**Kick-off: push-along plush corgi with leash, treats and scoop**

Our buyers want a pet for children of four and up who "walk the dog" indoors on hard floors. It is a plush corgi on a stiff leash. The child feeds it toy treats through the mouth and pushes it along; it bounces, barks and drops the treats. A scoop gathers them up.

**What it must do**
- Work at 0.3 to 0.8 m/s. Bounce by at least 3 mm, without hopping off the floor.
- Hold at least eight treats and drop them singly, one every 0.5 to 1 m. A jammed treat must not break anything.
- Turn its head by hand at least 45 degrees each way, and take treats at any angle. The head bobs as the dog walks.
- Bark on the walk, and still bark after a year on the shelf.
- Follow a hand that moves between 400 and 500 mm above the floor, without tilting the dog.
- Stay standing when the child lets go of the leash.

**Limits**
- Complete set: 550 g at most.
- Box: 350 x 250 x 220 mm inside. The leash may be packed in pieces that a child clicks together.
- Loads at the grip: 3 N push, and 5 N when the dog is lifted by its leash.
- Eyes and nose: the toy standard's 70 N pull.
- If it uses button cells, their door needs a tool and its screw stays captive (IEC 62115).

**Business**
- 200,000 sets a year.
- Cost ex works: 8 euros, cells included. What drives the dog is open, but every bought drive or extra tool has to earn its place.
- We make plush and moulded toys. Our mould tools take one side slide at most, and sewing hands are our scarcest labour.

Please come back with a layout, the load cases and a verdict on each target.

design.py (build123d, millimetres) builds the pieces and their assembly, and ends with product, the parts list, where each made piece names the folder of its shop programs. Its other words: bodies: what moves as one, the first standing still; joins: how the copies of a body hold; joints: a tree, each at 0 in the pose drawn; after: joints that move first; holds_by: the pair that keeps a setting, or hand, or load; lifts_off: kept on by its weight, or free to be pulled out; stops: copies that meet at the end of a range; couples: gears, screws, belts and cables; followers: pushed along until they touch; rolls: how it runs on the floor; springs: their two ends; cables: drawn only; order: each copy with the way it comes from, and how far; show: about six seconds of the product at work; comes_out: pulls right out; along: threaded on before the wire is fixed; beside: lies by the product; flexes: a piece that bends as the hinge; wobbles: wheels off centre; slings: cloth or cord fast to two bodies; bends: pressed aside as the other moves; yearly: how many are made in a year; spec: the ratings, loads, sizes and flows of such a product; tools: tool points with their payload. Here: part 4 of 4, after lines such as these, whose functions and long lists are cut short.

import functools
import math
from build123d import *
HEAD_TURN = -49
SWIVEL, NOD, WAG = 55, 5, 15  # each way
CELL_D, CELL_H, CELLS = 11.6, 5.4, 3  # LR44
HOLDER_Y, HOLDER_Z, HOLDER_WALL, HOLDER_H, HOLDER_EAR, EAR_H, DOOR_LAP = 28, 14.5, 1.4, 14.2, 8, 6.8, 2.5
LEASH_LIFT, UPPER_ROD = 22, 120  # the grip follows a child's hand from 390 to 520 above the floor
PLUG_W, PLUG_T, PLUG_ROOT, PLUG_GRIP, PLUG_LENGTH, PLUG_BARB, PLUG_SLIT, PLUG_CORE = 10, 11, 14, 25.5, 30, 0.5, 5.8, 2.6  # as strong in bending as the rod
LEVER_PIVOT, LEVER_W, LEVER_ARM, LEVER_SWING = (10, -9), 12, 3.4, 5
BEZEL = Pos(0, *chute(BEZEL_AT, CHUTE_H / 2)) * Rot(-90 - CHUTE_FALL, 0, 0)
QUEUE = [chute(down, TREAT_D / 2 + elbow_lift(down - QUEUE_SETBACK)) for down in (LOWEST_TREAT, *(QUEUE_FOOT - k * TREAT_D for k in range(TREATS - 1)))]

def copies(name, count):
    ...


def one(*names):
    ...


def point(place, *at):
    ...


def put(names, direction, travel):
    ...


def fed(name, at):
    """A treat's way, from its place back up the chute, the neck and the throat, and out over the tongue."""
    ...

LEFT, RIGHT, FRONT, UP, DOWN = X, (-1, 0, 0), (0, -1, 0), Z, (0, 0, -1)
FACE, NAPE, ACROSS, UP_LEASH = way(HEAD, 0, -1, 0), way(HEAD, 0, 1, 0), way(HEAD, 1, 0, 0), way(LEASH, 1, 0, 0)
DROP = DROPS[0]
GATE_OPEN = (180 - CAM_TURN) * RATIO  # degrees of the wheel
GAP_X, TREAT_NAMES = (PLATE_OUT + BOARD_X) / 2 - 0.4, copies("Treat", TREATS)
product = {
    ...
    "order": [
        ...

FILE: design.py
        {"group": "door", "steps": [{"put": ["Cell door-1"]}, put("Retaining washer-1", UP, 5)]},
        {"put": ["@door"], "path": [[0, DOOR_LAP + 0.2, 0], [0, 0, -15]]}, put("Door screw-1", DOWN, 12),  # the washer springs over its thread, once and for good
        {"group": "clasp", "steps": [{"put": ["Left clasp-1"]}, put("Lower rod-1", RIGHT, 20), put("Clasp lever-1", RIGHT, 22), put("Lever spring-1", RIGHT, 15),
                                     put("Upper rod-1", RIGHT, 20), put("Right clasp-1", RIGHT, 20), put(copies("Clasp screw", 2), RIGHT, 20)]},
        put("@clasp", UP_LEASH, PLUG_LENGTH + 4), put("Handle-1", UP_LEASH, PLUG_LENGTH + 4),
        *[fed(name, at) for name, at in zip(TREAT_NAMES[1:], QUEUE[1:])],
        put("Scoop-1", UP, 30),
    ],
    "beside": one("Scoop"),
    "show": [
        {"move": {"swivel": -HEAD_TURN, "leash": LEASH_LIFT, "nod": NOD, "wag": WAG}, "seconds": 1},
        {"move": {"wag": 0}, "seconds": 0.2},
        *[{"move": {"wheel": GATE_OPEN * k / 2, "leash": LEASH_LIFT - 3 * k, "nod": NOD * (-1) ** k}, "seconds": 0.55, "steady": True} for k in (1, 2)],
        {"move": {"drop": DROP}, "seconds": 0.6},
        *[{"move": {"wheel": GATE_OPEN * k / 2, "leash": LEASH_LIFT - 3 * k, "nod": NOD * (-1) ** k}, "seconds": 0.55, "steady": True} for k in (3, 4, 5, 6)],
        {"move": {"swivel": -2 * HEAD_TURN, "leash": 0, "nod": -NOD, "wag": -WAG, "lever": LEVER_SWING}, "seconds": 0.8},
        {"move": {"swivel": 0, "nod": 0, "wag": 0, "lever": 0}, "seconds": 0.9},
    ],
    "tools": [{"on": "Outlet ring-1", "at": point(BEZEL, 0, 0, 0), "payload_kg": 0.003}],
    "spec": {
        "grams": 477,
        "volts": 1.5 * CELLS,
        "loads": [{"on": "Handle-1", "newtons": 3, "way": FRONT}, {"on": "Handle-1", "newtons": 5, "way": UP},  # the push, and the whole dog lifted by its leash
                  *[{"on": name, "newtons": 70, "way": FACE} for name in one("Eye back", "Nose")]],
    },
}
